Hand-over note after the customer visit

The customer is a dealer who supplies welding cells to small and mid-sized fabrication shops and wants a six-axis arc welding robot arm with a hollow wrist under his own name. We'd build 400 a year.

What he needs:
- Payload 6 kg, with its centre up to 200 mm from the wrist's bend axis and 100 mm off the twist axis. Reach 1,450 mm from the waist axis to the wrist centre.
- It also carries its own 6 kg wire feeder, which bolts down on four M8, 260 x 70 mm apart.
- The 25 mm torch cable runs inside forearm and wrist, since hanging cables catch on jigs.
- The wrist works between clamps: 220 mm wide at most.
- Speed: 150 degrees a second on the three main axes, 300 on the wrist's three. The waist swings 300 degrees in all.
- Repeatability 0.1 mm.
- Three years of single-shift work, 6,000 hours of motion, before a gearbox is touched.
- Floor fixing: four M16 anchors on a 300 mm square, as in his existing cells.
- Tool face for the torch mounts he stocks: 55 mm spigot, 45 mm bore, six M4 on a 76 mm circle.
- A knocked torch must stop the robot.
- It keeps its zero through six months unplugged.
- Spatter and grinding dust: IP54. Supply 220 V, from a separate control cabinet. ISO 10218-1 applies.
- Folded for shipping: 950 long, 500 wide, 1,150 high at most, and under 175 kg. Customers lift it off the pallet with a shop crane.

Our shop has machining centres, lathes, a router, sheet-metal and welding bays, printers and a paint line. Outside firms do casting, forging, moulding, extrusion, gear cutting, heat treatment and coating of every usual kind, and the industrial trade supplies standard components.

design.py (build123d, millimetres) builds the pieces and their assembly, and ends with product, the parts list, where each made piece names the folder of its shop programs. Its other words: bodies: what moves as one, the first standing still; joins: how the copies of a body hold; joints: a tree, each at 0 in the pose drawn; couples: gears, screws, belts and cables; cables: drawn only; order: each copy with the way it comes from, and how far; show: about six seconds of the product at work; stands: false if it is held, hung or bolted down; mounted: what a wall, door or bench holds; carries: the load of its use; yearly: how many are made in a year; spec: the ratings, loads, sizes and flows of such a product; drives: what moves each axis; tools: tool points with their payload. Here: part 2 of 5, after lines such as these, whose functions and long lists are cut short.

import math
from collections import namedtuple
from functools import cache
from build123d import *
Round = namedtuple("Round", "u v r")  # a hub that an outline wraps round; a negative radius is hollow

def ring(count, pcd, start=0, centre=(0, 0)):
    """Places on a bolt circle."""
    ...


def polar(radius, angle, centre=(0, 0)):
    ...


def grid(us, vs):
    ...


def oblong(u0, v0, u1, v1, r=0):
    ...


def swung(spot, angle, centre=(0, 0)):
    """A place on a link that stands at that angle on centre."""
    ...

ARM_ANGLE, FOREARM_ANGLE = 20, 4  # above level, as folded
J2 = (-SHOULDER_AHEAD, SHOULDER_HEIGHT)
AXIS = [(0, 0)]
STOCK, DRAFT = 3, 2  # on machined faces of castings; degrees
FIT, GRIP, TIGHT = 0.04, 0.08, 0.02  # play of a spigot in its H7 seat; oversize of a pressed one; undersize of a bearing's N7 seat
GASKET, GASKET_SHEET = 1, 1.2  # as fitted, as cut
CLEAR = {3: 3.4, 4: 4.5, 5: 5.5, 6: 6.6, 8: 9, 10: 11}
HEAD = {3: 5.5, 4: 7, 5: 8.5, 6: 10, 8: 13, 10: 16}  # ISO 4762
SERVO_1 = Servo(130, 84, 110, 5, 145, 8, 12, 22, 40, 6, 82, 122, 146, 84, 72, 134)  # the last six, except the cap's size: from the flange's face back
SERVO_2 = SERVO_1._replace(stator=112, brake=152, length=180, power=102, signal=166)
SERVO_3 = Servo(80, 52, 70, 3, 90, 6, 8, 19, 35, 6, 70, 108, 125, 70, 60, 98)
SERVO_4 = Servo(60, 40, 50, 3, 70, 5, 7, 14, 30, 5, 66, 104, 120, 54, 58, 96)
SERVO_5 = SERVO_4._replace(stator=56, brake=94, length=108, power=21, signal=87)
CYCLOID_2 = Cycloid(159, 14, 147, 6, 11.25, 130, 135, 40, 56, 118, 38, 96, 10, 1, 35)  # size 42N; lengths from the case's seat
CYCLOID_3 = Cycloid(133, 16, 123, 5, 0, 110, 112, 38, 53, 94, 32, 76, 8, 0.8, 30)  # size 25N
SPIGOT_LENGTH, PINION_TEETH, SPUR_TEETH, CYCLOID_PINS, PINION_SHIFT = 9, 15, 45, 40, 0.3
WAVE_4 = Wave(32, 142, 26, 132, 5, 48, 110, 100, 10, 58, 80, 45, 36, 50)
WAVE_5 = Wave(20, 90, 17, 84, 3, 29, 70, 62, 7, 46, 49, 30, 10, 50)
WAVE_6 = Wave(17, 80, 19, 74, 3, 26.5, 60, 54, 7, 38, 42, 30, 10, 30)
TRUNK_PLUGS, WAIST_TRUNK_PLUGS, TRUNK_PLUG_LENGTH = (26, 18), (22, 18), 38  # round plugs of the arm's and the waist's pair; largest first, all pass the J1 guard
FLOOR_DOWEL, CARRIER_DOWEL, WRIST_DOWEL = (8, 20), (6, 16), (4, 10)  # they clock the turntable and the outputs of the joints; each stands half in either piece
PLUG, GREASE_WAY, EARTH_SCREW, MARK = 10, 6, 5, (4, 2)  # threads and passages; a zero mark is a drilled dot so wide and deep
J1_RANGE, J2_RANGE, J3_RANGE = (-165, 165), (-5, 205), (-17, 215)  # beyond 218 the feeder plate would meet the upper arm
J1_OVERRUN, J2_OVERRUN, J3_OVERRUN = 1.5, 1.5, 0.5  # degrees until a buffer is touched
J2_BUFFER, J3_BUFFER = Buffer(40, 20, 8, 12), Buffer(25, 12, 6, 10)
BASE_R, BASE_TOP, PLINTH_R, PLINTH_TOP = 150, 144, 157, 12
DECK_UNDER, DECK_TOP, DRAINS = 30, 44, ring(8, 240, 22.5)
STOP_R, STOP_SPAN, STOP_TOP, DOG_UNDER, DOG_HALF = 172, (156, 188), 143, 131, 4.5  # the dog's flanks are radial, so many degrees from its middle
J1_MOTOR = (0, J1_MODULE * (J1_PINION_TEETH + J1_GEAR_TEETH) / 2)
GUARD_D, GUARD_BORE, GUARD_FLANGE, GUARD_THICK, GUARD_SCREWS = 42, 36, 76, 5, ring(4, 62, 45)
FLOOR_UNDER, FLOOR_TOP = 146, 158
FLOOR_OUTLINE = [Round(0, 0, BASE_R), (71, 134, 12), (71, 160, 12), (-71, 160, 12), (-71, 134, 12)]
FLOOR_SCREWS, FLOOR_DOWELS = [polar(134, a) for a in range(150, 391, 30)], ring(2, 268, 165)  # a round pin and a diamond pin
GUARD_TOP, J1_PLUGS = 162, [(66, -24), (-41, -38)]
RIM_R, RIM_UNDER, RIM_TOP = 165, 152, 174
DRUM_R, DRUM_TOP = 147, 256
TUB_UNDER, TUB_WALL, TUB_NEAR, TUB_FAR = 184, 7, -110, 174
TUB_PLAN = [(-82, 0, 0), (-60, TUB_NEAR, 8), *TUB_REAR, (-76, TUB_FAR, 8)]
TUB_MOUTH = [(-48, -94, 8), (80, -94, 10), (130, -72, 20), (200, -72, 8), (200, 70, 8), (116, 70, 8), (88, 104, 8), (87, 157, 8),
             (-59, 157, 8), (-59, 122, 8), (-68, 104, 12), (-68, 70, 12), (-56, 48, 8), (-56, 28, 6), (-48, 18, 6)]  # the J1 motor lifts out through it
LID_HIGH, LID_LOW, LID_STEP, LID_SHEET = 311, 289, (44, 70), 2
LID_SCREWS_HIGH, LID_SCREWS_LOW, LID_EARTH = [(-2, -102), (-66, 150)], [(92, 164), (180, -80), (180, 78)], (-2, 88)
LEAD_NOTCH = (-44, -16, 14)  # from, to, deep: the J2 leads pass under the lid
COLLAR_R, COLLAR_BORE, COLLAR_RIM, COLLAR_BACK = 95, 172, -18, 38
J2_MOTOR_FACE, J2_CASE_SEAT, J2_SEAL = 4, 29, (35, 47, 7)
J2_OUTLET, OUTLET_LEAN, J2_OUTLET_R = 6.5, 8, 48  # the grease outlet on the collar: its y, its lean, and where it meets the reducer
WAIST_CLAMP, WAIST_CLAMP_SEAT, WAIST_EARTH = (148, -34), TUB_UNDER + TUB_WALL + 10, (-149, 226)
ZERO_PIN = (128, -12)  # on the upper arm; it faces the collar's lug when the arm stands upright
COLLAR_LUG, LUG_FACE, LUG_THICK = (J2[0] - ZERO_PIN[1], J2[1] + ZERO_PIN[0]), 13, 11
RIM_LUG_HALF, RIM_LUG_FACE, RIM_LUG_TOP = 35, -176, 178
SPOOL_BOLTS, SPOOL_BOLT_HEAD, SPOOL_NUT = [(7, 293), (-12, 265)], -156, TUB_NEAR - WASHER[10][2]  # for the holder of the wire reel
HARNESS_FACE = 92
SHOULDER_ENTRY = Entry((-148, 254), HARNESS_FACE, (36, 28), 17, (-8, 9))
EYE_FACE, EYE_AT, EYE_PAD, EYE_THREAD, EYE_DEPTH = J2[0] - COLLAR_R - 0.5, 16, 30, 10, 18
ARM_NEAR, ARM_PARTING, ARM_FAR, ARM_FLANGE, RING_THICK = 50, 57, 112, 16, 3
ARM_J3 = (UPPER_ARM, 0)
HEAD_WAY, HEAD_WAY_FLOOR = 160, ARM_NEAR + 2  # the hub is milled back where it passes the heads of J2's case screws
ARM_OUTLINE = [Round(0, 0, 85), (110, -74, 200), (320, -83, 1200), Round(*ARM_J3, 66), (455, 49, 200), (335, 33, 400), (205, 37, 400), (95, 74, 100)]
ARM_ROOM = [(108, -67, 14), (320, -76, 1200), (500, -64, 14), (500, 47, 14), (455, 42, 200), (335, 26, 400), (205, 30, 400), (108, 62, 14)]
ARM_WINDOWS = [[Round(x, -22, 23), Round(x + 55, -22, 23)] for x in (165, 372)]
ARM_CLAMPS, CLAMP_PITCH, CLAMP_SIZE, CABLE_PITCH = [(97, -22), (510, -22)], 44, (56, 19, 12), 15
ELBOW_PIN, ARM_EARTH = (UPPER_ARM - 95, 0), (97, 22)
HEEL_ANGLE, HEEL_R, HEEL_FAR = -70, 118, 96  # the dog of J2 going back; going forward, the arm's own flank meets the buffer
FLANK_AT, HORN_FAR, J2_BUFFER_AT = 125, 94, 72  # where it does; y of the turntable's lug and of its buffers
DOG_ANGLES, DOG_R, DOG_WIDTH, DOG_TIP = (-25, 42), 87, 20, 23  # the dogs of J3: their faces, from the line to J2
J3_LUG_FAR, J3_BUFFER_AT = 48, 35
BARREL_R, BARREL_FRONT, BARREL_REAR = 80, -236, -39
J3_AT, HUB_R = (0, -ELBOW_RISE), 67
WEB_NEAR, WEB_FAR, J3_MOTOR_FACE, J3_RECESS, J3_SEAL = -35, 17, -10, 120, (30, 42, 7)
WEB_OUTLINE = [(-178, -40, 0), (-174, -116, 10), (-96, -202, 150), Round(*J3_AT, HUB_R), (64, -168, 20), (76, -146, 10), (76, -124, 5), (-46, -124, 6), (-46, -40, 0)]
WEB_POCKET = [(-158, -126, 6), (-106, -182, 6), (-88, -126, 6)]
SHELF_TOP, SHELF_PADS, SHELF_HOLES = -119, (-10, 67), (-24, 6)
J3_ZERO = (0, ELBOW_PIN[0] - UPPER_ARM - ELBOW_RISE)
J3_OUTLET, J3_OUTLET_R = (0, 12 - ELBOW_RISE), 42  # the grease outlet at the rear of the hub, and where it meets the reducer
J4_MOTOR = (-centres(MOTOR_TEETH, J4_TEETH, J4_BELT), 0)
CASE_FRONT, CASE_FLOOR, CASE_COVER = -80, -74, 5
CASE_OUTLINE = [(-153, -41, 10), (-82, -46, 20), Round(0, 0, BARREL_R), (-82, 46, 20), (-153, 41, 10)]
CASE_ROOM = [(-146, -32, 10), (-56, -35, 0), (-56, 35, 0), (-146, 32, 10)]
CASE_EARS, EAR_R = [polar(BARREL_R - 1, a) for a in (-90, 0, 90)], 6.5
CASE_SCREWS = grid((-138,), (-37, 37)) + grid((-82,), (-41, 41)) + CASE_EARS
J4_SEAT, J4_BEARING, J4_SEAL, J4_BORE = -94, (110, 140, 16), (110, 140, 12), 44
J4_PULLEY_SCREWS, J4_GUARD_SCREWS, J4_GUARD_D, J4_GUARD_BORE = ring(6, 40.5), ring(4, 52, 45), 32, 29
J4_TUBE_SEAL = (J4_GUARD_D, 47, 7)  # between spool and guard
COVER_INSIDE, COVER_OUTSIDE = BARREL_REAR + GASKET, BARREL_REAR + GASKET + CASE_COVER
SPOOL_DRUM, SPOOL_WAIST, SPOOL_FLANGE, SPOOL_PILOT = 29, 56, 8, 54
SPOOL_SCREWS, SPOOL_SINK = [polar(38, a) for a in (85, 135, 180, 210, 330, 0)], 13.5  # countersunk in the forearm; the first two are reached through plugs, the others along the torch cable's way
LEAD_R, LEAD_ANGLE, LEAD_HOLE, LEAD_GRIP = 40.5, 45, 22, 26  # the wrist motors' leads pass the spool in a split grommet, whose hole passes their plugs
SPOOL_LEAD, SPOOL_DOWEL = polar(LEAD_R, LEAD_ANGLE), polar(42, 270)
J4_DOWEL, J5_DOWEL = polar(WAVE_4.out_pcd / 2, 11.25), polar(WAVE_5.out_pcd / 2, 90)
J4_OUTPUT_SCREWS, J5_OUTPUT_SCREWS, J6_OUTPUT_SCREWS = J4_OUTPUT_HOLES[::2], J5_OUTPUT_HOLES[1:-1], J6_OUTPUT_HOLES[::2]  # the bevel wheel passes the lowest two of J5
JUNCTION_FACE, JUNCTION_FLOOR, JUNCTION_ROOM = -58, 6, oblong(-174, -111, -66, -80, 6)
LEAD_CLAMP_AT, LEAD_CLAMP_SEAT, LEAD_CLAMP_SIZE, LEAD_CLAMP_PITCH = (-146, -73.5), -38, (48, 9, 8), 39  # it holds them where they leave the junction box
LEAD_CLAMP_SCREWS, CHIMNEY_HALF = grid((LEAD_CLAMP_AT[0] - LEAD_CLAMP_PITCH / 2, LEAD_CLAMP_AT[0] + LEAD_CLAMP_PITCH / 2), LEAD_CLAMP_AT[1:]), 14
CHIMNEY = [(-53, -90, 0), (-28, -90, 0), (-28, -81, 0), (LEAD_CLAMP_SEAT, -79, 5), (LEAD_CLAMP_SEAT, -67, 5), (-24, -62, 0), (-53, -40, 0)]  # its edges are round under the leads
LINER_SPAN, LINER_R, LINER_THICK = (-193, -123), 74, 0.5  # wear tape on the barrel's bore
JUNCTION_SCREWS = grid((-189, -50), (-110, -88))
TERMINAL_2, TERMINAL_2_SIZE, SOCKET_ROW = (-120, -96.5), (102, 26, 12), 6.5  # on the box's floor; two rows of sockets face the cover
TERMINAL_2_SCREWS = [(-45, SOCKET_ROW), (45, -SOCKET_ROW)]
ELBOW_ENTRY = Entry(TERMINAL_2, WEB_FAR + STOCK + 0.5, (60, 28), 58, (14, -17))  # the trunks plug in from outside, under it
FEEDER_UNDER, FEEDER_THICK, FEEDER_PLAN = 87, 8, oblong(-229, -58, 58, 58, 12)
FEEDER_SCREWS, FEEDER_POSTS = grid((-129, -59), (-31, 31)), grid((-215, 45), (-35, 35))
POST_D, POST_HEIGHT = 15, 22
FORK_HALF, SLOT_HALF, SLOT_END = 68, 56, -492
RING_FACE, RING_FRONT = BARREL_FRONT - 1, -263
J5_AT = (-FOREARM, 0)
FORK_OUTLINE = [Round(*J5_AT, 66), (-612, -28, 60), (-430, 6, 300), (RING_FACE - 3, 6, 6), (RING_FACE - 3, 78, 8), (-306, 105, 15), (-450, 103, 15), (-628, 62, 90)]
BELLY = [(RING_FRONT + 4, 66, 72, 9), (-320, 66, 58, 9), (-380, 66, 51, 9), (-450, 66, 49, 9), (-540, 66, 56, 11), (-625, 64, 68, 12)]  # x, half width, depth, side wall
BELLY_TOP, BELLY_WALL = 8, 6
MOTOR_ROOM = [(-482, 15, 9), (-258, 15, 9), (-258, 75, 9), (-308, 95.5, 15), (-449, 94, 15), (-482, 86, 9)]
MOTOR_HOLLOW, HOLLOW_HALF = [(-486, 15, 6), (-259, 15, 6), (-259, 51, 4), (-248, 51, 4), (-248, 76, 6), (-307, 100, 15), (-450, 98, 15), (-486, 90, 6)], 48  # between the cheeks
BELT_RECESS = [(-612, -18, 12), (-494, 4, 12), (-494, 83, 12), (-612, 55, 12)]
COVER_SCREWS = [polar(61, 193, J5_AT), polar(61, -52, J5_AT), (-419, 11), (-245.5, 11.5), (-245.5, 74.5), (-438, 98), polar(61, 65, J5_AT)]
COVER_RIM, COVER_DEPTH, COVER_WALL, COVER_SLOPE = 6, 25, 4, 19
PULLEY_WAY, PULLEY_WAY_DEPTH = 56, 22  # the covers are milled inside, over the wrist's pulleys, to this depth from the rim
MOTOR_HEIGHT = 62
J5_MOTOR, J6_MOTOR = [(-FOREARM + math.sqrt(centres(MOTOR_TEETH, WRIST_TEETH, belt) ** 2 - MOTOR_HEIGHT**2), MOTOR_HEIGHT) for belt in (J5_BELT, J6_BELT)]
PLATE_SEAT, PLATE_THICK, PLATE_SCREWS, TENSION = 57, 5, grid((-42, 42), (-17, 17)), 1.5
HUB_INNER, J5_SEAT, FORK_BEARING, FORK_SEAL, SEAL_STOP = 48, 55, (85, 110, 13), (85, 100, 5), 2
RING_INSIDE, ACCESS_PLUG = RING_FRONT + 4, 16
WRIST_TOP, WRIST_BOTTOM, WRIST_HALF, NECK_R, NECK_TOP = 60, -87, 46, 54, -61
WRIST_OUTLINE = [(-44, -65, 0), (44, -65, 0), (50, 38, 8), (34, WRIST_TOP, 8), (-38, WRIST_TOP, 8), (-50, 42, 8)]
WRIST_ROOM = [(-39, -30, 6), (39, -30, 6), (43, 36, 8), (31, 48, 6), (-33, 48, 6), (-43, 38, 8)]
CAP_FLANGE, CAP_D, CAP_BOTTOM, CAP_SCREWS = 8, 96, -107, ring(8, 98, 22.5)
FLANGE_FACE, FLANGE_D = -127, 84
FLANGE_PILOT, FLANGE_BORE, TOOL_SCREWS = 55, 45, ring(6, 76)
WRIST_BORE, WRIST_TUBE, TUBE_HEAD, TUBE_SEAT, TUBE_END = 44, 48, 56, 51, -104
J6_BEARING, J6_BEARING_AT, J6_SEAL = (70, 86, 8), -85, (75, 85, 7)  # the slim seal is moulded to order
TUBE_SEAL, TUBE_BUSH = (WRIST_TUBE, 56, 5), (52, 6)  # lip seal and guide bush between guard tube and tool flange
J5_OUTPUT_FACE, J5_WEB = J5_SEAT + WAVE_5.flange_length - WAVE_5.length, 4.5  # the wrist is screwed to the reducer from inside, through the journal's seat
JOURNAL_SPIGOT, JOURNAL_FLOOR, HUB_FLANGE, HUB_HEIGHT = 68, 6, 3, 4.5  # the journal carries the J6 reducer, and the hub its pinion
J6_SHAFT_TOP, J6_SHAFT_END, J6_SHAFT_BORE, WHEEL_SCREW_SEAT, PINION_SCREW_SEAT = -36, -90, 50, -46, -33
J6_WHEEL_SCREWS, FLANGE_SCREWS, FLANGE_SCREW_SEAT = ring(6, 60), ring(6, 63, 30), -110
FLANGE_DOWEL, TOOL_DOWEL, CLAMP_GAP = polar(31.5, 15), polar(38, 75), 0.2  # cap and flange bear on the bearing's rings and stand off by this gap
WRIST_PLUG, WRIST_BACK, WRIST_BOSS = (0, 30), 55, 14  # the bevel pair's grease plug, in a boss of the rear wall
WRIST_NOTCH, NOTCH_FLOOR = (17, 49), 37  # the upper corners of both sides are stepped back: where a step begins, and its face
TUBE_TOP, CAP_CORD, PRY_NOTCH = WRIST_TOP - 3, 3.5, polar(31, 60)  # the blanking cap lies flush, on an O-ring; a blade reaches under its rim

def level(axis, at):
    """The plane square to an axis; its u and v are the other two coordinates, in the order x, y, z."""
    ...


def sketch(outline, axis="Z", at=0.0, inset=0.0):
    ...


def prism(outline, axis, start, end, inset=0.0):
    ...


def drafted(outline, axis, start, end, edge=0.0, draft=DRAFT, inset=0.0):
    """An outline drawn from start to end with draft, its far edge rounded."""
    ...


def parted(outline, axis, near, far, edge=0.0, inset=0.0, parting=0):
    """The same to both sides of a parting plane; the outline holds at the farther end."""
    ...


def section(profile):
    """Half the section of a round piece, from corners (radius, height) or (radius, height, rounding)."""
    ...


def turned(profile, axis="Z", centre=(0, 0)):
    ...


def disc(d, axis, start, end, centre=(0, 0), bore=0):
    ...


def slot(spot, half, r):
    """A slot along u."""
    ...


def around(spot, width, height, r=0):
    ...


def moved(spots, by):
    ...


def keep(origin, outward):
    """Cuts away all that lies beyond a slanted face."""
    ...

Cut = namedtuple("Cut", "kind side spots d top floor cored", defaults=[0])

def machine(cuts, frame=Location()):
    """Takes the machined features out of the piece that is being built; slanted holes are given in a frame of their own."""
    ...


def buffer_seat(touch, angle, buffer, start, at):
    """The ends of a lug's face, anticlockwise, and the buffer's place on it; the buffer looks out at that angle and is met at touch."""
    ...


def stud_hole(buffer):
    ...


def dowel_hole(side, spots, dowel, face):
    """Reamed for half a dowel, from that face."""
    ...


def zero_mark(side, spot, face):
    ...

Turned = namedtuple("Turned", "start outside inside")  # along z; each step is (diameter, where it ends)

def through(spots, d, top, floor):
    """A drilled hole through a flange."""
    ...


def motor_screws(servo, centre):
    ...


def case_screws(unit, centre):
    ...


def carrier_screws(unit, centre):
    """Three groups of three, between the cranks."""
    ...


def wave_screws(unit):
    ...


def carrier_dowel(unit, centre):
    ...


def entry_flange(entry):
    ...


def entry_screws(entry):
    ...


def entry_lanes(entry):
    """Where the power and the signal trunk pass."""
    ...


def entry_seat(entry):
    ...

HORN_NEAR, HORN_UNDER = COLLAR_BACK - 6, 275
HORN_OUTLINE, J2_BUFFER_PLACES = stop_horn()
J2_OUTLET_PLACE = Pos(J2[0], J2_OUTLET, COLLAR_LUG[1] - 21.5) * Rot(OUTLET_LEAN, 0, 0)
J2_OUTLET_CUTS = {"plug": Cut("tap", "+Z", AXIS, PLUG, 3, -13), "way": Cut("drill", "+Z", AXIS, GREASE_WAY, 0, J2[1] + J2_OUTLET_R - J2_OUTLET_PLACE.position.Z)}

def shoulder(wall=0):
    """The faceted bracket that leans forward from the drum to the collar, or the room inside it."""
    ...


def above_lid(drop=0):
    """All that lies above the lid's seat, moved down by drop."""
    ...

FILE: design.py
@cache
def turntable_body():
    with BuildPart() as body:
        extrude(sketch(TUB_PLAN, "Z", TUB_UNDER - 5), LID_HIGH - TUB_UNDER + 10, dir=(0, 0, 1))
        add(above_lid(), mode=Mode.SUBTRACT)
        for side in (-1, 1):
            keep((0, 0, TUB_UNDER - 3), (0, side * math.tan(math.radians(DRAFT)), -1))
        extrude(sketch([(-80, 60, 0), (84, 60, 0), (80, TUB_FAR - 3, 12), (-75, TUB_FAR - 3, 12)], "Z", RIM_UNDER), 40, dir=(0, 0, 1))  # round the J1 motor
        drum = [(0, RIM_UNDER), (RIM_R, RIM_UNDER, 3), (RIM_R, RIM_TOP - 4, 9), (DRUM_R + 1, RIM_TOP + 3, 6), (DRUM_R, DRUM_TOP - 12, 18), (DRUM_R - 45, DRUM_TOP), (0, DRUM_TOP)]
        revolve(section(drum), Axis.Z)
        add(shoulder())
        add(parted([(-232, 410, 0), (-198, 290, 0), (-66, 290, 0), (-60, 430, 0)], "Y", COLLAR_RIM + 2, COLLAR_BACK - 3, inset=-3))
        x, z = COLLAR_LUG
        add(parted([(x - 46, z - 43, 0), (x + 28, z - 47, 0), (x + 26, z - 22, 5), (x - 16, z - 22, 5)], "Y", -8, 25, edge=2))  # pad under the lug
        add(parted(oblong(x - 13, z - 30, x + 23, z + 8, 3), "Y", -1, LUG_FACE + LUG_THICK))
        add([disc(COLLAR_BORE + 4, "Y", -130, 60, J2)], mode=Mode.SUBTRACT)
        collar = [(0, -1), (COLLAR_BORE / 2 - 1, -1, 3), (COLLAR_BORE / 2, COLLAR_RIM, 2), (COLLAR_R - 0.7, COLLAR_RIM, 4), (COLLAR_R, 0), (COLLAR_R - 1.4, COLLAR_BACK + STOCK),
                  (78, COLLAR_BACK + STOCK), (77.5, J2_CASE_SEAT + STOCK, 2), (62, J2_CASE_SEAT + STOCK), (61.5, J2_CASE_SEAT - SPIGOT_LENGTH + 2, 2), (0, J2_CASE_SEAT - SPIGOT_LENGTH + 2)]
        add(turned(collar, "Y", J2))
        add(parted(oblong(EYE_FACE - 1.5, J2[1] - EYE_PAD / 2, EYE_FACE + 6, J2[1] + EYE_PAD / 2, 2), "Y", -1, EYE_AT + EYE_PAD / 2))  # pad of the lifting eye
        add(drafted(oblong(-RIM_LUG_HALF - 1, RIM_UNDER - 1, RIM_LUG_HALF + 1, RIM_LUG_TOP + 1, 4), "Y", -135, RIM_LUG_FACE - STOCK))
        add(drafted(HORN_OUTLINE, "Y", HORN_NEAR, HORN_FAR, edge=1))
        root = [(1 - STOP_SPAN[1], FLOOR_UNDER + 1, 4), (-BASE_R - 4, FLOOR_UNDER + 1, 2), (2 - DRUM_R, RIM_TOP + 4, 2), (1 - STOP_SPAN[1], RIM_TOP + 4, 4)]
        add(parted(root, "Y", -20, 20))  # the J1 dog and its root
        dog = [(*polar(radius, 180 + side * DOG_HALF), 0) for radius, side in ((STOP_SPAN[0] - 9, 1), (STOP_SPAN[0] - 9, -1), (STOP_SPAN[1] + 9, -1), (STOP_SPAN[1] + 9, 1))]
        add(prism(dog, "Z", DOG_UNDER - 5, RIM_UNDER) & parted(oblong(2 - STOP_SPAN[1], DOG_UNDER + 1, -STOP_SPAN[0], RIM_UNDER + 5, 2), "Y", -18, 18))
    return body.part


@cache
def turntable_room():
    """Drum, tub and shoulder are hollow"""
    with BuildPart() as room:
        add(prism(TUB_PLAN, "Z", TUB_UNDER + TUB_WALL, LID_HIGH, inset=TUB_WALL))
        add(above_lid(10), mode=Mode.SUBTRACT)
        add(prism(TUB_MOUTH, "Z", 250, LID_HIGH + 4))
        revolve(section([(0, RIM_UNDER - 4), (122, RIM_UNDER - 4), (122, 184, 4), (DRUM_R - TUB_WALL, 192, 6), (DRUM_R - TUB_WALL, DRUM_TOP - 18, 12), (DRUM_R - 45, DRUM_TOP - 8), (0, DRUM_TOP - 8)]), Axis.Z)
        add(prism(around(J1_MOTOR, SERVO_1.frame + 5, SERVO_1.frame + 5, 8), "Z", RIM_UNDER - 4, 246))
        add(shoulder(TUB_WALL) - disc(2 * COLLAR_R + 10, "Y", -130, 130, J2))
        add(prism(oblong(-84, -58, -45, 20), "Z", 210, LID_HIGH - 10))
        add([turned([(0, TUB_NEAR), (14, TUB_NEAR), (11, TUB_NEAR + 24, 3), (0, TUB_NEAR + 24)], "Y", spot) for spot in SPOOL_BOLTS], mode=Mode.SUBTRACT)
        add(prism(around(WAIST_CLAMP, CLAMP_SIZE[2] + 6, CLAMP_SIZE[0] + 4, 3), "Z", TUB_UNDER, WAIST_CLAMP_SEAT), mode=Mode.SUBTRACT)
    return room.part


TURNTABLE_CUTS = {
    "floor seat": Cut("pocket", "-Z", [Round(0, 0, BASE_R + 0.5), *((x + math.copysign(0.5, x), y + 0.5, r) for x, y, r in FLOOR_OUTLINE[1:])], 0, RIM_UNDER - 1, FLOOR_TOP),
    "floor screws": Cut("tap", "-Z", FLOOR_SCREWS, 8, FLOOR_TOP, FLOOR_TOP + 16),
    "dowels": Cut("ream", "-Z", FLOOR_DOWELS, FLOOR_DOWEL[0], FLOOR_TOP, FLOOR_TOP + 12),
    "collar back": Cut("bore", "+Y", [J2], 2 * COLLAR_R + 2, COLLAR_BACK + STOCK + 1, COLLAR_BACK, 152),
    "case face": Cut("bore", "+Y", [J2], CYCLOID_2.flange + 1, COLLAR_BACK, J2_CASE_SEAT, 120),
    "case seat": Cut("seat", "+Y", [J2], CYCLOID_2.spigot, J2_CASE_SEAT, J2_CASE_SEAT - SPIGOT_LENGTH - 1),
    "seal seat": Cut("seat", "+Y", [J2], J2_SEAL[1], J2_CASE_SEAT - SPIGOT_LENGTH - 1, J2_CASE_SEAT - SPIGOT_LENGTH - 1 - J2_SEAL[2]),
    "pinion way": Cut("bore", "+Y", [J2], CYCLOID_2.sleeve + 4, J2_CASE_SEAT - 16, J2_MOTOR_FACE + 3),
    "case screws": Cut("tap", "+Y", case_screws(CYCLOID_2, J2), 6, J2_CASE_SEAT, J2_CASE_SEAT - 13),
    "grease way": Cut("drill", "+Y", [(J2[0], J2[1] + J2_OUTLET_R)], 8, J2_CASE_SEAT - SPIGOT_LENGTH - 1, J2_MOTOR_FACE + 8.5),
    "entry seat": entry_seat(SHOULDER_ENTRY),
    "entry window": Cut("pocket", "+Y", around(SHOULDER_ENTRY.at, *SHOULDER_ENTRY.window, 7), 0, HARNESS_FACE, HARNESS_FACE - 12),
    "entry screws": Cut("tap", "+Y", moved(entry_screws(SHOULDER_ENTRY), SHOULDER_ENTRY.at), 5, HARNESS_FACE, HARNESS_FACE - 12),
    "eye seat": Cut("pocket", "+Y", around((EYE_FACE - 11, J2[1]), 22, EYE_PAD + 26, 10.5), 0, EYE_AT + EYE_PAD / 2 + 1, -2),
    "earth seat": Cut("bore", "+Y", [WAIST_EARTH], 16, HARNESS_FACE + STOCK + 1, HARNESS_FACE),
    "earth": Cut("tap", "+Y", [WAIST_EARTH], EARTH_SCREW, HARNESS_FACE, HARNESS_FACE - 12),
    "motor face": Cut("bore", "-Y", [J2], COLLAR_BORE - 2.5, J2_MOTOR_FACE - STOCK - 4, J2_MOTOR_FACE),
    "motor seat": Cut("seat", "-Y", [J2], SERVO_2.pilot, J2_MOTOR_FACE, J2_MOTOR_FACE + SERVO_2.pilot_length + 0.5),
    "lug face": Cut("face", "-Y", oblong(-60, 130, 60, 200), 0, RIM_LUG_FACE - STOCK - 7, RIM_LUG_FACE),
    "motor screws": Cut("tap", "-Y", motor_screws(SERVO_2, J2), 8, J2_MOTOR_FACE, J2_MOTOR_FACE + 15),
    "gauge screws": Cut("tap", "-Y", grid((-16, 16), (165,)), 8, RIM_LUG_FACE, RIM_LUG_FACE + 12),
    "spool bolts": Cut("tap", "-Y", SPOOL_BOLTS, 10, TUB_NEAR, TUB_NEAR + 16),
    "zero lug": Cut("pocket", "-Y", around((COLLAR_LUG[0] + 5, COLLAR_LUG[1] - 5), 62, 32, 10.5), 0, -2, LUG_FACE),
    "zero hole": Cut("ream", "-Y", [COLLAR_LUG], 8, LUG_FACE, LUG_FACE + LUG_THICK + 2),
    "lead notch": Cut("pocket", "+Z", oblong(LEAD_NOTCH[0], TUB_NEAR - 8, LEAD_NOTCH[1], TUB_NEAR + 24, 6), 0, LID_HIGH + 1, LID_HIGH - LEAD_NOTCH[2]),
    "lid screws high": Cut("tap", "+Z", LID_SCREWS_HIGH, 4, LID_HIGH, LID_HIGH - 12),
    "lid screws low": Cut("tap", "+Z", LID_SCREWS_LOW, 4, LID_LOW, LID_LOW - 12),
    "zero pin": Cut("drill", "+Z", [(0, RIM_LUG_FACE + 11)], 8, RIM_LUG_TOP + 2, RIM_LUG_TOP - 10),
}


def clamp_screws(centre):
    return moved(grid((0,), (-CLAMP_PITCH / 2, CLAMP_PITCH / 2)), centre)


WAIST_CLAMP_TAPS = Cut("tap", "+Z", clamp_screws(WAIST_CLAMP), 5, WAIST_CLAMP_SEAT, WAIST_CLAMP_SEAT - 13)
EYE_TAP = Cut("tap", "-X", [(EYE_AT, J2[1])], EYE_THREAD, EYE_FACE, EYE_FACE + EYE_DEPTH)


def make_turntable():
    with BuildPart() as turntable:
        add(turntable_body())
        add(turntable_room(), mode=Mode.SUBTRACT)
        machine(TURNTABLE_CUTS | {"clamp screws": WAIST_CLAMP_TAPS, "lifting eye": EYE_TAP})
        machine(J2_OUTLET_CUTS, J2_OUTLET_PLACE)
        for place in J2_BUFFER_PLACES:
            machine({"stud": stud_hole(J2_BUFFER)}, place)
    return turntable.part


ARM_HUBS = {"J2": (CYCLOID_2, (0, 0), J2_CASE_SEAT + CYCLOID_2.length), "J3": (CYCLOID_3, ARM_J3, WEB_FAR + CYCLOID_3.length)}  # reducer, centre, carrier face


@cache
def upper_arm_body():
    with BuildPart() as body:
        add(drafted(ARM_OUTLINE, "Y", ARM_PARTING, ARM_NEAR, edge=4))
        add(drafted(ARM_OUTLINE, "Y", ARM_PARTING, ARM_FAR, edge=12))
        heel = [(*polar(70, HEEL_ANGLE), 4), (*polar(HEEL_R + 18, HEEL_ANGLE), 5), (*swung((HEEL_R + 14, 16), HEEL_ANGLE), 8), (74, -64, 4)]
        add(drafted(heel, "Y", ARM_PARTING, ARM_NEAR + 1) + drafted(heel, "Y", ARM_PARTING, HEEL_FAR, edge=2))
        for angle, side in zip(DOG_ANGLES, (1, -1)):
            dog = [(*swung((radius, across), 180 + angle, ARM_J3), 3) for radius, across, _ in oblong(DOG_R - 12, min(0, side * DOG_WIDTH), DOG_R + 12, max(0, side * DOG_WIDTH))]
            add(drafted(dog, "Y", ARM_PARTING - 1, DOG_TIP, edge=1))
        for pin, tip in ((ZERO_PIN, 27), (ELBOW_PIN, 29)):
            add(turned([(0, ARM_NEAR + 1), (15, ARM_NEAR + 1), (14, ARM_NEAR - 5, 2), (10, ARM_NEAR - 6, 2), (9, tip, 1.5), (0, tip)], "Y", pin))
        for unit, centre, face in ARM_HUBS.values():  # pocket for the screw heads
            r = (unit.out_pcd + ring_width(unit)) / 2
            add(turned([(0, face + ARM_FLANGE + STOCK), (r - 1, face + ARM_FLANGE + STOCK, 3), (r, ARM_FAR + 1), (0, ARM_FAR + 1)], "Y", centre), mode=Mode.SUBTRACT)
    return body.part


@cache
def upper_arm_room():
    """The box section with its cable windows"""
    with BuildPart() as room:
        add(drafted(ARM_ROOM, "Y", ARM_NEAR + 6.5, ARM_FAR - 7, edge=6))
        add([prism(window, "Y", ARM_FAR - 12, ARM_FAR + 5) for window in ARM_WINDOWS])
    return room.part


@cache
def upper_arm_bells():
    return [turned([(0, ARM_NEAR - 5), (unit.nose / 2, ARM_NEAR - 5), (unit.nose / 2 - 1, face - 4 - STOCK, 3), (0, face - 4 - STOCK)], "Y", centre) for unit, centre, face in ARM_HUBS.values()]


def ring_width(unit):
    return HEAD[unit.out_screw] + 3


def hub_cuts(name, unit, centre, face):
    return {
        f"{name} bell": Cut("bore", "-Y", [centre], unit.nose + 4, ARM_NEAR - 1, face - 4, unit.nose),
        f"{name} seat": Cut("seat", "-Y", [centre], unit.carrier, face - 4, face),
        f"{name} grease room": Cut("bore", "-Y", [centre], 32, face, face + 6),
        f"{name} screws": Cut("drill", "-Y", carrier_screws(unit, centre), CLEAR[unit.out_screw], face, face + ARM_FLANGE + STOCK + 1),
        f"{name} screw seat": Cut("bore", "+Y", [centre], unit.out_pcd + 8, face + ARM_FLANGE + STOCK + 1, face + ARM_FLANGE),
        f"{name} pocket": Cut("bore", "+Y", [centre], unit.out_pcd + ring_width(unit) + 3, ARM_FAR + 1, face + ARM_FLANGE, unit.out_pcd + 12),
        f"{name} grease inlet": Cut("tap", "+Y", [centre], PLUG, face + ARM_FLANGE, face - 1),
        f"{name} dowel": dowel_hole("-Y", [carrier_dowel(unit, centre)], CARRIER_DOWEL, face),
    }


ARM_CUTS = {
    **hub_cuts("J2", *ARM_HUBS["J2"]),
    **hub_cuts("J3", *ARM_HUBS["J3"]),
    "J2 head way": Cut("bore", "-Y", AXIS, HEAD_WAY, ARM_NEAR - 2, HEAD_WAY_FLOOR, CYCLOID_2.nose + 4),
    "zero holes": Cut("ream", "-Y", [ZERO_PIN, ELBOW_PIN], 8, 26, 42),
    "earth": Cut("tap", "+Y", [ARM_EARTH], EARTH_SCREW, ARM_FAR, ARM_FAR - 10),
    "clamp screws": Cut("tap", "+Y", [spot for centre in ARM_CLAMPS for spot in clamp_screws(centre)], 5, ARM_FAR, ARM_FAR - 13),
}


def make_upper_arm():
    with BuildPart() as arm:
        add(upper_arm_body())
        add([upper_arm_room(), *upper_arm_bells()], mode=Mode.SUBTRACT)
        machine(ARM_CUTS)
    return arm.part


def elbow_stop():
    """The outline of the lug between the two dogs of J3, and the places of its buffers"""
    folded, lean = 180 + ARM_ANGLE + FOREARM_ANGLE, (ARM_PARTING - 1 - J3_BUFFER_AT) * math.tan(math.radians(DRAFT))
    shut, wide = folded + J3_RANGE[0] - J3_OVERRUN + DOG_ANGLES[0], folded + J3_RANGE[1] + J3_OVERRUN + DOG_ANGLES[1]
    (front, front_place), (rear, rear_place) = (buffer_seat(swung((DOG_R, side * lean), angle, J3_AT), angle + side * 90, J3_BUFFER, 0, J3_BUFFER_AT) for angle, side in ((shut, 1), (wide, -1)))
    return [*front, (*polar(DOG_R - 12, (shut + wide) / 2 + 180, J3_AT), 30), *rear], [front_place, rear_place]


J3_LUG_OUTLINE, J3_BUFFER_PLACES = elbow_stop()


@cache
def elbow_body():
    with BuildPart() as body:
        extrude(sketch(CASE_OUTLINE, "X", CASE_FRONT - 6), BARREL_REAR - CASE_FRONT + 14, dir=(1, 0, 0))
        add([disc(2 * EAR_R, "X", CASE_FRONT + 20, BARREL_REAR + 8, ear) for ear in CASE_EARS])
        keep((CASE_FRONT - 5, 0, 0), (-1, -0.02, 0))
        add(disc(2 * BARREL_R, "X", BARREL_FRONT - 5, CASE_FRONT))
        for side in (-1, 1):
            keep((BARREL_FRONT - 4, 0, 0), (-1, side * 0.02, 0))
            keep((BARREL_REAR + 5, 0, 0), (1, side * 0.02, 0))
        add(parted(WEB_OUTLINE, "Y", WEB_NEAR, WEB_FAR + STOCK, edge=2.5))
        add(parted(oblong(-196, -117, -43, -42, 4), "Y", JUNCTION_FACE - STOCK, WEB_FAR + STOCK - 1))
        add(parted(around(ELBOW_ENTRY.at, *entry_flange(ELBOW_ENTRY), 6), "Y", -2, ELBOW_ENTRY.face + STOCK))  # pad of the trunks' entry
        add(drafted(J3_LUG_OUTLINE, "Y", 0, J3_LUG_FAR, edge=1))
        add(parted([Round(*J3_ZERO, 11), Round(J3_ZERO[0], J3_ZERO[1] + 40, 20)], "Y", -2, WEB_FAR + STOCK - 1))  # zero lug
        for x in SHELF_PADS:
            add(parted(oblong(x - 7, -130, x + 7, SHELF_TOP + STOCK - 1, 2), "Y", WEB_NEAR + 3, WEB_FAR))
        for x in sorted({x for x, _ in FEEDER_SCREWS}):
            add(drafted([Round(x, -31, 13), Round(x, 31, 13)], "Z", 66, FEEDER_UNDER + STOCK + 1) & parted(oblong(x - 11.5, 50, x + 11.5, FEEDER_UNDER + STOCK - 1.5), "Y", -45, 45))
        add(turned([(0, J3_MOTOR_FACE - STOCK), (J3_RECESS / 2 - 1, J3_MOTOR_FACE - STOCK, 3), (J3_RECESS / 2, WEB_NEAR - 1), (0, WEB_NEAR - 1)], "Y", J3_AT), mode=Mode.SUBTRACT)
        add(drafted(oblong(-42, -180, 42, -135, 6), "Y", WEB_NEAR - 1, J3_MOTOR_FACE - STOCK - 2), mode=Mode.SUBTRACT)
    return body.part

@cache
def elbow_room():
    """The barrel with its bearing and reducer lands, the belt case and the junction box"""
    with BuildPart() as room:
        land = J4_BEARING[1] / 2 - STOCK
        neck = WAVE_4.output / 2 + 1
        bore = [(0, BARREL_FRONT - 10), (land, BARREL_FRONT - 10), (land, -203), (LINER_R, -196, 4), (LINER_R, -120, 4), (neck, J4_SEAT - 16), (neck, J4_SEAT + STOCK), (69, J4_SEAT + STOCK), (69, BARREL_REAR + 12), (0, BARREL_REAR + 12)]
        add(turned(bore, "X"))
        add(prism(CASE_ROOM, "X", CASE_FLOOR, BARREL_REAR + 12))
        add(prism(JUNCTION_ROOM, "Y", JUNCTION_FACE - 10, JUNCTION_FLOOR))
        add(prism(oblong(-188, -111, -53, -85, 6), "Y", JUNCTION_FACE + 17, JUNCTION_FLOOR))
        (x, z), (length, _, thick) = LEAD_CLAMP_AT, LEAD_CLAMP_SIZE
        add(prism(oblong(x - length / 2 - 2, -90, x + length / 2 + 2, z + thick / 2 + 1, 2), "Y", JUNCTION_FACE - 10, LEAD_CLAMP_SEAT))
        add(prism(CHIMNEY, "X", x - CHIMNEY_HALF, x + CHIMNEY_HALF))
    return room.part


def web_pocket():
    """Lightens the web from the far side"""
    return drafted(WEB_POCKET, "Y", WEB_FAR + STOCK + 1, WEB_NEAR + 8, edge=3)


ELBOW_CUTS = {
    "web": Cut("bore", "+Y", [J3_AT], 140, WEB_FAR + STOCK + 1, WEB_FAR),
    "case seat": Cut("seat", "+Y", [J3_AT], CYCLOID_3.spigot, WEB_FAR, WEB_FAR - SPIGOT_LENGTH - 1),
    "seal seat": Cut("seat", "+Y", [J3_AT], J3_SEAL[1], WEB_FAR - SPIGOT_LENGTH - 1, WEB_FAR - SPIGOT_LENGTH - 1 - J3_SEAL[2]),
    "pinion way": Cut("bore", "+Y", [J3_AT], CYCLOID_3.sleeve + 4, WEB_FAR - 16, J3_MOTOR_FACE + 1),
    "case screws": Cut("tap", "+Y", case_screws(CYCLOID_3, J3_AT), 5, WEB_FAR, WEB_FAR - 16),
    "entry seat": entry_seat(ELBOW_ENTRY),
    **{f"{kind} inlet": Cut("bore", "+Y", [spot], d + 1, ELBOW_ENTRY.face, JUNCTION_FLOOR - 1) for kind, spot, d in zip(("power", "signal"), entry_lanes(ELBOW_ENTRY), TRUNK_PLUGS)},
    "entry screws": Cut("tap", "+Y", moved(entry_screws(ELBOW_ENTRY), ELBOW_ENTRY.at), 5, ELBOW_ENTRY.face, ELBOW_ENTRY.face - 9.5),
    "zero hole": Cut("ream", "+Y", [J3_ZERO], 8, WEB_FAR + STOCK, -4),
    "grease way": Cut("drill", "+Y", [(J3_OUTLET_R, J3_OUTLET[1])], 8, WEB_FAR - SPIGOT_LENGTH - 1, -1),
    "J4 mark": zero_mark("+Y", (BARREL_FRONT + 6, 0), BARREL_R),
    "J3 motor face": Cut("bore", "-Y", [J3_AT], 110, J3_MOTOR_FACE - STOCK - 3, J3_MOTOR_FACE),
    "J3 motor seat": Cut("seat", "-Y", [J3_AT], SERVO_3.pilot, J3_MOTOR_FACE, J3_MOTOR_FACE + SERVO_3.pilot_length + 0.5),
    "J3 motor screws": Cut("tap", "-Y", motor_screws(SERVO_3, J3_AT), 6, J3_MOTOR_FACE, J3_MOTOR_FACE + 10),
    "J4 motor pad": Cut("pocket", "-Y", oblong(CASE_FRONT - 22, -62, CASE_FRONT, 62, 10.5), 0, -156, -81),
    "junction face": Cut("pocket", "-Y", oblong(-206, -130, -32, -60, 10.5), 0, JUNCTION_FACE - STOCK - 1, JUNCTION_FACE),
    "junction screws": Cut("tap", "-Y", JUNCTION_SCREWS, 4, JUNCTION_FACE, JUNCTION_FACE + 10),
    "front": Cut("face", "-X", oblong(-90, -90, 90, 90), 0, BARREL_FRONT - 7, BARREL_FRONT),
    "bearing seat": Cut("seat", "-X", AXIS, J4_BEARING[1] - TIGHT, BARREL_FRONT, RING_FACE + SPOOL_DRUM, 132),
    "rear": Cut("face", "+X", oblong(-165, -92, 95, 92), 0, BARREL_REAR + 6, BARREL_REAR),
    "reducer seat": Cut("seat", "+X", AXIS, WAVE_4.flange, BARREL_REAR, J4_SEAT, 134),
    "output way": Cut("bore", "+X", AXIS, WAVE_4.output + 6, J4_SEAT, J4_SEAT - 19, 96),
    "pilot slot": Cut("pocket", "+X", slot(J4_MOTOR, TENSION, SERVO_4.pilot / 2 + 0.3), 0, CASE_FLOOR + 1, CASE_FRONT - 1),
    "J4 motor screws": Cut("drill", "+X", motor_screws(SERVO_4, J4_MOTOR), 6.8, CASE_FLOOR, CASE_FRONT - 0.5),  # wide, to tension the belt
    "reducer screws": Cut("tap", "+X", wave_screws(WAVE_4), 5, J4_SEAT, J4_SEAT - 11),
    "cover screws": Cut("tap", "+X", CASE_SCREWS, 4, BARREL_REAR, BARREL_REAR - 10),
    "feeder pads": Cut("face", "+Z", oblong(-150, -50, -40, 50), 0, FEEDER_UNDER + STOCK + 1, FEEDER_UNDER),
    "shelf pads": Cut("pocket", "+Z", oblong(SHELF_PADS[0] - 12, -46, SHELF_PADS[1] + 14, 30, 10.5), 0, SHELF_TOP + STOCK + 2, SHELF_TOP),
    "feeder screws": Cut("tap", "+Z", FEEDER_SCREWS, 8, FEEDER_UNDER, FEEDER_UNDER - 12),
    "shelf screws": Cut("tap", "+Z", grid(SHELF_PADS, SHELF_HOLES), 6, SHELF_TOP, SHELF_TOP - 9),
}


ELBOW_JIG = {
    "terminal screws": Cut("tap", "-Y", moved(TERMINAL_2_SCREWS, TERMINAL_2), 4, JUNCTION_FLOOR, JUNCTION_FLOOR + 7.5),
    "clamp screws": Cut("tap", "-Y", LEAD_CLAMP_SCREWS, 4, LEAD_CLAMP_SEAT, LEAD_CLAMP_SEAT + 8.5),
    "grease outlet": Cut("drill", "+X", [J3_OUTLET], GREASE_WAY, HUB_R + 4, J3_OUTLET_R),
    "outlet plug": Cut("tap", "+X", [J3_OUTLET], PLUG, HUB_R + 4, HUB_R - 12),
}


def make_elbow():
    with BuildPart() as elbow:
        add(elbow_body())
        add([elbow_room(), web_pocket()], mode=Mode.SUBTRACT)
        machine(ELBOW_CUTS | ELBOW_JIG)
        for place in J3_BUFFER_PLACES:
            machine({"stud": stud_hole(J3_BUFFER)}, place)
    return elbow.part


def belly(inside=False):
    """The bowl under the forearm, round the way of the torch cable."""
    bowls = [Edge.make_ellipse(half - inside * wall, depth - inside * BELLY_WALL, level("X", x).shift_origin((x, 0, BELLY_TOP)), 180, 360) for x, half, depth, wall in BELLY]
    return Solid.make_loft([Wire([bowl, Edge.make_line(bowl @ 1, bowl @ 0)]) for bowl in bowls])


@cache
def forearm_body():
    with BuildPart() as body:
        add(disc(2 * BARREL_R, "X", RING_FRONT - 2, RING_FACE + 5))
        for side in (-1, 1):
            keep((RING_FACE + 4, 0, 0), (1, side * 0.02, 0))
            keep((RING_FRONT - 1, 0, 0), (-1, side * 0.02, 0))
        add([prism(oblong(-300, 5, -200, 100), "Y", side * (FORK_HALF + STOCK - 1), side * 100) for side in (-1, 1)], mode=Mode.SUBTRACT)
        add(parted(FORK_OUTLINE, "Y", -FORK_HALF - STOCK, FORK_HALF + STOCK))
        add(belly())
        add([drafted(BELT_RECESS, "Y", side * (FORK_HALF + STOCK + 1), side * (SLOT_HALF + 7), edge=3, draft=5) for side in (-1, 1)], mode=Mode.SUBTRACT)
        add(turned([(0, -HUB_INNER - 7), (34, -HUB_INNER - 7, 4), (38, -FORK_HALF - STOCK - 1), (0, -FORK_HALF - STOCK - 1)], "Y", J5_AT), mode=Mode.SUBTRACT)  # the bearing's seat is cast hollow
    return body.part


def plate_screws(motor):
    return moved(PLATE_SCREWS, motor)


@cache
def forearm_rooms():
    """The fork's gap with the way of the torch cable; the room of the wrist motors"""
    with BuildPart() as gap:
        extrude(sketch(oblong(-770, -SLOT_HALF, SLOT_END, SLOT_HALF, 12), "Z", -80), 190, dir=(0, 0, 1))
        add([turned([(0, side * HUB_INNER), (55, side * HUB_INNER, 2), (64, side * 60), (0, side * 60)], "Y", J5_AT) for side in (-1, 1)], mode=Mode.SUBTRACT)
        add(belly(inside=True))
        add(turned([(0, SLOT_END - 5), (24, SLOT_END - 5), (24, RING_FRONT + 6), (J4_BORE / 2, RING_FRONT + 8), (J4_BORE / 2, RING_FACE + 10), (0, RING_FACE + 10)], "X"))
    with BuildPart() as motors:
        add(prism(MOTOR_ROOM, "Y", -FORK_HALF - 8, FORK_HALF + 8, inset=1.5))
        add(prism(MOTOR_HOLLOW, "Y", -HOLLOW_HALF, HOLLOW_HALF))
        add(disc(58, "X", SLOT_END, RING_FACE), mode=Mode.SUBTRACT)
        for motor, side in ((J5_MOTOR, 1), (J6_MOTOR, -1)):
            lugs = [oblong(x - 7, 0, x + 7, z + 7, 4) if z < MOTOR_HEIGHT else oblong(x - 7, z - 7, x + 7, 110, 4) for x, z in plate_screws(motor)]
            add([prism(lug, "Y", side * (PLATE_SEAT - 14), side * (PLATE_SEAT + STOCK)) for lug in lugs], mode=Mode.SUBTRACT)
    return gap.part, motors.part


def fork_cuts(side, motor):
    name, sign = ("far", 1) if side == "+Y" else ("near", -1)
    return {
        f"{name} face": Cut("face", side, [(-780, -90, 0), (RING_FRONT - 8, -90, 0), (RING_FRONT - 8, 5, 0), (-220, 5, 0), (-220, 130, 0), (-780, 130, 0)], 0, sign * (FORK_HALF + STOCK + 1), sign * FORK_HALF),
        f"{name} plate seats": Cut("pocket", side, MOTOR_ROOM, 0, sign * FORK_HALF, sign * PLATE_SEAT),
        f"{name} motor way": Cut("pocket", side, around(motor, SERVO_5.frame + 8, SERVO_5.frame + 3, 7), 0, sign * PLATE_SEAT, sign * (HOLLOW_HALF - 2)),
        f"{name} plate screws": Cut("tap", side, plate_screws(motor), 4, sign * PLATE_SEAT, sign * (PLATE_SEAT - 16)),
        f"{name} cover screws": Cut("tap", side, COVER_SCREWS, 4, sign * FORK_HALF, sign * (FORK_HALF - 8.5)),
    }


FORK_CUTS = {
    "flange": Cut("face", "+X", oblong(-90, -90, 90, 100), 0, RING_FACE + 7, RING_FACE),
    "spool seat": Cut("seat", "+X", AXIS, SPOOL_PILOT, RING_FACE, RING_FACE - 4, 42),
    "lead hole": Cut("seat", "+X", [SPOOL_LEAD], LEAD_HOLE, RING_FACE, RING_INSIDE - 2),
    "spool dowel": dowel_hole("+X", [SPOOL_DOWEL], CARRIER_DOWEL, RING_FACE),
    "spool screws": Cut("drill", "+X", SPOOL_SCREWS, CLEAR[6], RING_FACE, RING_INSIDE - 1),
    **fork_cuts("+Y", J5_MOTOR),
    "reducer seat": Cut("seat", "+Y", [J5_AT], WAVE_5.flange, FORK_HALF, J5_SEAT),
    "output way": Cut("bore", "+Y", [J5_AT], WAVE_5.output + 2, J5_SEAT, HUB_INNER - 1),
    "reducer screws": Cut("tap", "+Y", moved(wave_screws(WAVE_5), J5_AT), WAVE_5.screw, J5_SEAT, HUB_INNER - 2),
    "J4 mark": zero_mark("+Y", (RING_FACE - 6, -2), BARREL_R),
    **fork_cuts("-Y", J6_MOTOR),
    "bearing seat": Cut("seat", "-Y", [J5_AT], FORK_BEARING[1] - TIGHT, -FORK_HALF, FORK_BEARING[2] - FORK_HALF),
    "seal seat": Cut("seat", "-Y", [J5_AT], FORK_SEAL[1], FORK_BEARING[2] - FORK_HALF, -HUB_INNER - SEAL_STOP),
    "seal stop": Cut("bore", "-Y", [J5_AT], FORK_SEAL[1] - 6, -HUB_INNER - SEAL_STOP, 1 - HUB_INNER),
}


FORK_MARK = zero_mark("+Z", (J5_AT[0], SLOT_HALF + 5), FORK_OUTLINE[0].r)  # it faces the wrist's when the tool stands square to the forearm
FORK_JIG = {  # with long piloted tools from the fork's gap
    "access plugs": Cut("tap", "-X", SPOOL_SCREWS[:2], ACCESS_PLUG, SLOT_END, SLOT_END + 10),
    "spool screw heads": Cut("sink", "-X", SPOOL_SCREWS, SPOOL_SINK, RING_INSIDE, RING_INSIDE + (SPOOL_SINK - CLEAR[6]) / 2, CLEAR[6]),
}


def make_forearm():
    with BuildPart() as fork:
        add(forearm_body())
        add(forearm_rooms(), mode=Mode.SUBTRACT)
        machine(FORK_CUTS | FORK_JIG | {"J5 mark": FORK_MARK})
    return fork.part


COVER_FACE = FORK_HALF + GASKET
CROWN_OUTLINE = [p if isinstance(p, Round) else (*p[:2], max(p[2], 19)) for p in FORK_OUTLINE]


@cache
def cover_body(side):
    """side: -1 for the near cover, 1 for the far one."""
    rim, top = side * (COVER_FACE + COVER_RIM), side * (COVER_FACE + COVER_DEPTH)
    with BuildPart() as body:
        add(drafted(CROWN_OUTLINE, "Y", rim - side, top, edge=4, inset=3.5, draft=COVER_SLOPE))
        add([turned([(0, rim - side * 2), (5.5, rim - side * 2), (9.5, top + side), (0, top + side)], "Y", spot) for spot in COVER_SCREWS], mode=Mode.SUBTRACT)
        add(drafted(FORK_OUTLINE, "Y", side * (COVER_FACE - 2), rim, edge=1, inset=0.3))
    return body.part


@cache
def cover_room(side):
    low, high = side * (COVER_FACE - 5), side * (COVER_FACE + COVER_DEPTH - COVER_WALL)
    with BuildPart() as room:
        add(drafted(CROWN_OUTLINE, "Y", low, high, edge=2, inset=7.5, draft=13))
        add([turned([(0, low - side), (6, low - side), (13, high + side), (0, high + side)], "Y", spot) for spot in COVER_SCREWS], mode=Mode.SUBTRACT)
    return room.part


def cover_cuts(side):
    inner = "-Y" if side > 0 else "+Y"
    return {
        "rim": Cut("face", inner, oblong(-780, -90, -220, 130), 0, side * (COVER_FACE - 6), side * COVER_FACE),
        "pulley way": Cut("bore", inner, [J5_AT], PULLEY_WAY, side * (COVER_FACE + PULLEY_WAY_DEPTH - STOCK), side * (COVER_FACE + PULLEY_WAY_DEPTH)),
        "screw holes": Cut("drill", inner, COVER_SCREWS, CLEAR[4], side * COVER_FACE, side * (COVER_FACE + COVER_RIM + 0.5)),
    }


def forearm_cover(side):
    with BuildPart() as cover:
        add(cover_body(side))
        add(cover_room(side), mode=Mode.SUBTRACT)
        machine(cover_cuts(side))
    return cover.part


def make_near_cover():
    return forearm_cover(-1)


def make_far_cover():
    return forearm_cover(1)


@cache
def wrist_body():
    with BuildPart() as body:
        add(parted(WRIST_OUTLINE, "Y", -WRIST_HALF + 2, WRIST_HALF - 2, edge=5, inset=1))
        add(parted([Round(0, 0, FORK_BEARING[0] / 2)], "Y", -WRIST_HALF - STOCK, WRIST_HALF + STOCK))
        for left, side in grid((WRIST_NOTCH[0], -WRIST_NOTCH[0] - 50), (-1, 1)):
            add(drafted(oblong(left, WRIST_NOTCH[1], left + 50, WRIST_TOP + 15, 8), "Y", side * WRIST_HALF, side * NOTCH_FLOOR, edge=2), mode=Mode.SUBTRACT)
        add(disc(WRIST_BOSS, "X", WRIST_BACK - 8, WRIST_BACK, WRIST_PLUG))
        revolve(section([(0, WRIST_BOTTOM - 5), (NECK_R, WRIST_BOTTOM - 5), (NECK_R, NECK_TOP - 2, 4), (42, NECK_TOP + 8), (0, NECK_TOP + 8)]), Axis.Z)
        for side in (-1, 1):
            keep((0, 0, WRIST_BOTTOM - 3.5), (0, side * 0.02, -1))
    return body.part


@cache
def wrist_room():
    """Round the guard tube and the bevel wheel"""
    with BuildPart() as room:
        revolve(section([(0, WRIST_BOTTOM - 10), (39, WRIST_BOTTOM - 10), (39, -18, 4), (31, -10, 4), (31, 40, 4), (25, 46), (25, WRIST_TOP + 8), (0, WRIST_TOP + 8)]), Axis.Z)
        add(prism(WRIST_ROOM, "Y", 13 - WRIST_HALF, WRIST_HALF - 17))
    return room.part


WRIST_CUTS = {
    "neck": Cut("face", "-Z", oblong(-60, -60, 60, 60), 0, WRIST_BOTTOM - STOCK - 7, WRIST_BOTTOM),
    "bearing seat": Cut("seat", "-Z", AXIS, J6_BEARING[1], WRIST_BOTTOM, J6_BEARING_AT + J6_BEARING[2], 76),
    "cap screws": Cut("tap", "-Z", CAP_SCREWS, 4, WRIST_BOTTOM, WRIST_BOTTOM + 10),
    "J5 face": Cut("bore", "+Y", AXIS, 92, WRIST_HALF + STOCK + 1, WRIST_HALF),
    "J5 seat": Cut("seat", "+Y", AXIS, WAVE_5.output, WRIST_HALF, J5_OUTPUT_FACE),
    "J5 screws": Cut("drill", "+Y", J5_OUTPUT_SCREWS, CLEAR[WAVE_5.screw], J5_OUTPUT_FACE, J5_OUTPUT_FACE - J5_WEB - 0.5),
    "J5 dowel": dowel_hole("+Y", [J5_DOWEL], WRIST_DOWEL, J5_OUTPUT_FACE),
    "J6 face": Cut("bore", "-Y", AXIS, 92, -WRIST_HALF - STOCK - 1, -WRIST_HALF),
    "J6 seat": Cut("seat", "-Y", AXIS, JOURNAL_SPIGOT, -WRIST_HALF, -28),
    "J5 screw seat": Cut("bore", "-Y", AXIS, JOURNAL_SPIGOT - 0.1, WRIST_HALF - 18, J5_OUTPUT_FACE - J5_WEB),
    "J6 screws": Cut("tap", "-Y", wave_screws(WAVE_6), WAVE_6.screw, -WRIST_HALF, 5.8 - WRIST_HALF),
    "top": Cut("bore", "+Z", AXIS, TUBE_HEAD + 6, WRIST_TOP + 2, TUBE_TOP, 48),
    "pry notch": Cut("bore", "+Z", [PRY_NOTCH], 12, WRIST_TOP + 1, TUBE_TOP),
    "tube seat": Cut("seat", "+Z", AXIS, TUBE_HEAD, TUBE_TOP, TUBE_SEAT, 48),
    "J5 mark": zero_mark("+Z", (0, 36), WRIST_TOP),
}


WRIST_JIG = {  # the plug tightens at the end of its thread, over a narrower way
    "grease way": Cut("drill", "+X", [WRIST_PLUG], 4, WRIST_BACK + 2, WRIST_BACK - 15),
    "grease plug": Cut("tap", "+X", [WRIST_PLUG], 6, WRIST_BACK + 2, WRIST_BACK - 8),
}


def make_wrist_housing():
    with BuildPart() as wrist:
        add(wrist_body())
        add(wrist_room(), mode=Mode.SUBTRACT)
        machine(WRIST_CUTS | WRIST_JIG)
    return wrist.part


# ---- Turned pieces

J1_GUARD = Turned(DECK_UNDER - GUARD_THICK, [(GUARD_FLANGE, DECK_UNDER), (GUARD_D - FIT, GUARD_TOP)], [(GUARD_BORE, GUARD_TOP)])
J1_GUARD_CUTS = {"screws": through(GUARD_SCREWS, CLEAR[4], J1_GUARD.start, DECK_UNDER)}
J4_OUTPUT_FACE = J4_SEAT + WAVE_4.flange_length - WAVE_4.length
J4_GUARD_LENGTH = COVER_OUTSIDE - J4_OUTPUT_FACE + 10
J4_GUARD = Turned(-4, [(64, 0), (J4_GUARD_D, J4_GUARD_LENGTH)], [(J4_GUARD_BORE, J4_GUARD_LENGTH)])
J4_GUARD_CUTS = {"screws": through(J4_GUARD_SCREWS, CLEAR[4], J4_GUARD.start, 0)}
WRIST_GUARD = Turned(TUBE_END, [(WRIST_TUBE - 1.5, TUBE_END + 2), (WRIST_TUBE, TUBE_SEAT), (TUBE_HEAD + GRIP, TUBE_TOP)], [(WRIST_BORE, TUBE_TOP)])
CAP_GROOVE = TUBE_TOP - 6
BLANKING_CAP = Turned(TUBE_TOP - 12, [(WRIST_BORE - 0.2, CAP_GROOVE - 2.4), (WRIST_BORE - 6, CAP_GROOVE + 2.4), (WRIST_BORE - 0.2, TUBE_TOP), (TUBE_HEAD - 2, TUBE_TOP + 1.2), (TUBE_HEAD + 5, WRIST_TOP)],
                      [(32, TUBE_TOP), (0, WRIST_TOP)])
POST = Turned(0, [(POST_D, POST_HEIGHT)], [(8.5, POST_HEIGHT)])

SPOOL_END = J4_OUTPUT_FACE - RING_FACE  # from the forearm's flange to the reducer's output
SPOOL_SEAL_AT = SPOOL_END + 3 - J4_TUBE_SEAL[2]
SPOOL = Turned(-3, [(SPOOL_PILOT - FIT, 0), (J4_BEARING[0] - 0.02, SPOOL_DRUM), (SPOOL_WAIST, SPOOL_END - SPOOL_FLANGE), (WAVE_4.output - 0.5, SPOOL_END), (WAVE_4.pilot - FIT, SPOOL_END + 3)],
               [(J4_BORE, SPOOL_SEAL_AT), (J4_TUBE_SEAL[1], SPOOL_END + 3)])
SPOOL_CUTS = {
    "screws": Cut("tap", "-Z", SPOOL_SCREWS, 6, 0, 16),
    "forearm dowel": dowel_hole("-Z", [SPOOL_DOWEL], CARRIER_DOWEL, 0),
    "lead hole": Cut("seat", "-Z", [SPOOL_LEAD], LEAD_HOLE, 0, SPOOL_DRUM + 1),
    "driver ways": through(J4_OUTPUT_SCREWS, 6, 0, SPOOL_DRUM),
    "output screws": through(J4_OUTPUT_SCREWS, CLEAR[WAVE_4.screw], SPOOL_END, SPOOL_END - SPOOL_FLANGE),
    "dowel": Cut("ream", "+Z", [J4_DOWEL], WRIST_DOWEL[0], SPOOL_END, SPOOL_END - SPOOL_FLANGE - 1),
}
JOURNAL_END = FORK_HALF - WRIST_HALF + CLAMP_GAP
JOURNAL = Turned(-3, [(JOURNAL_SPIGOT - FIT, 0), (FORK_BEARING[0] - 0.02, JOURNAL_END), (FORK_BEARING[0] + 5, JOURNAL_END + 2)], [(WAVE_6.output + 2, JOURNAL_FLOOR), (WAVE_6.flange, JOURNAL_END + 2)])
JOURNAL_CUTS = {"screws": through(wave_screws(WAVE_6), CLEAR[WAVE_6.screw], 0, JOURNAL_FLOOR)}
PINION_PILOT, PINION_SCREWS = 12, ring(4, 22)
PINION_HUB = Turned(-3, [(WAVE_6.pilot - FIT, 0), (WAVE_6.output + 0.5, HUB_FLANGE), (44, HUB_HEIGHT)], [(8, HUB_HEIGHT)])
PINION_HUB_CUTS = {
    "pinion seat": Cut("seat", "+Z", AXIS, PINION_PILOT, HUB_HEIGHT, PINION_HUB.start - 0.5),
    "screws": through(J6_OUTPUT_SCREWS, CLEAR[WAVE_6.screw], HUB_FLANGE, 0),
    "pinion screws": Cut("tap", "+Z", PINION_SCREWS, 4, HUB_HEIGHT, PINION_HUB.start - 1.5),
}
GUIDE_BUSH = Turned(0, [(TUBE_BUSH[0] + GRIP, TUBE_BUSH[1])], [(WRIST_TUBE + 0.3, TUBE_BUSH[1])])

J6_BEARING_TOP = J6_BEARING_AT + J6_BEARING[2]
J6_SHAFT = Turned(J6_SHAFT_END, [(J6_BEARING[0] - 0.01, J6_BEARING_TOP), (J6_SEAL[0], J6_BEARING_TOP + 5), (J6_BEARING[0] - FIT, J6_SHAFT_TOP)], [(J6_SHAFT_BORE, J6_SHAFT_TOP)])
J6_SHAFT_CUTS = {
    "driver ways": Cut("bore", "-Z", J6_WHEEL_SCREWS, 6.5, J6_SHAFT_END, WHEEL_SCREW_SEAT),
    "flange screws": Cut("tap", "-Z", FLANGE_SCREWS, 4, J6_SHAFT_END, J6_SHAFT_END + 12),
    "dowel": dowel_hole("-Z", [FLANGE_DOWEL], WRIST_DOWEL, J6_SHAFT_END),
    "wheel screws": through(J6_WHEEL_SCREWS, CLEAR[3], J6_SHAFT_TOP, WHEEL_SCREW_SEAT),
}
FLANGE_FLOOR = J6_SHAFT_END - CLAMP_GAP
TUBE_SEAL_AT = FLANGE_FLOOR - TUBE_SEAL[2]
TUBE_BUSH_AT = TUBE_SEAL_AT - TUBE_BUSH[1]
TOOL_FLANGE = Turned(FLANGE_FACE - 4, [(FLANGE_PILOT - 0.02, FLANGE_FACE), (FLANGE_D, CAP_BOTTOM - 1), (J6_SEAL[0], J6_BEARING_AT)],
                     [(FLANGE_BORE, TUBE_END - 2), (WRIST_TUBE + 1, TUBE_BUSH_AT), (TUBE_BUSH[0], TUBE_SEAL_AT), (TUBE_SEAL[1], FLANGE_FLOOR), (J6_BEARING[0] + 0.02, J6_BEARING_AT)])
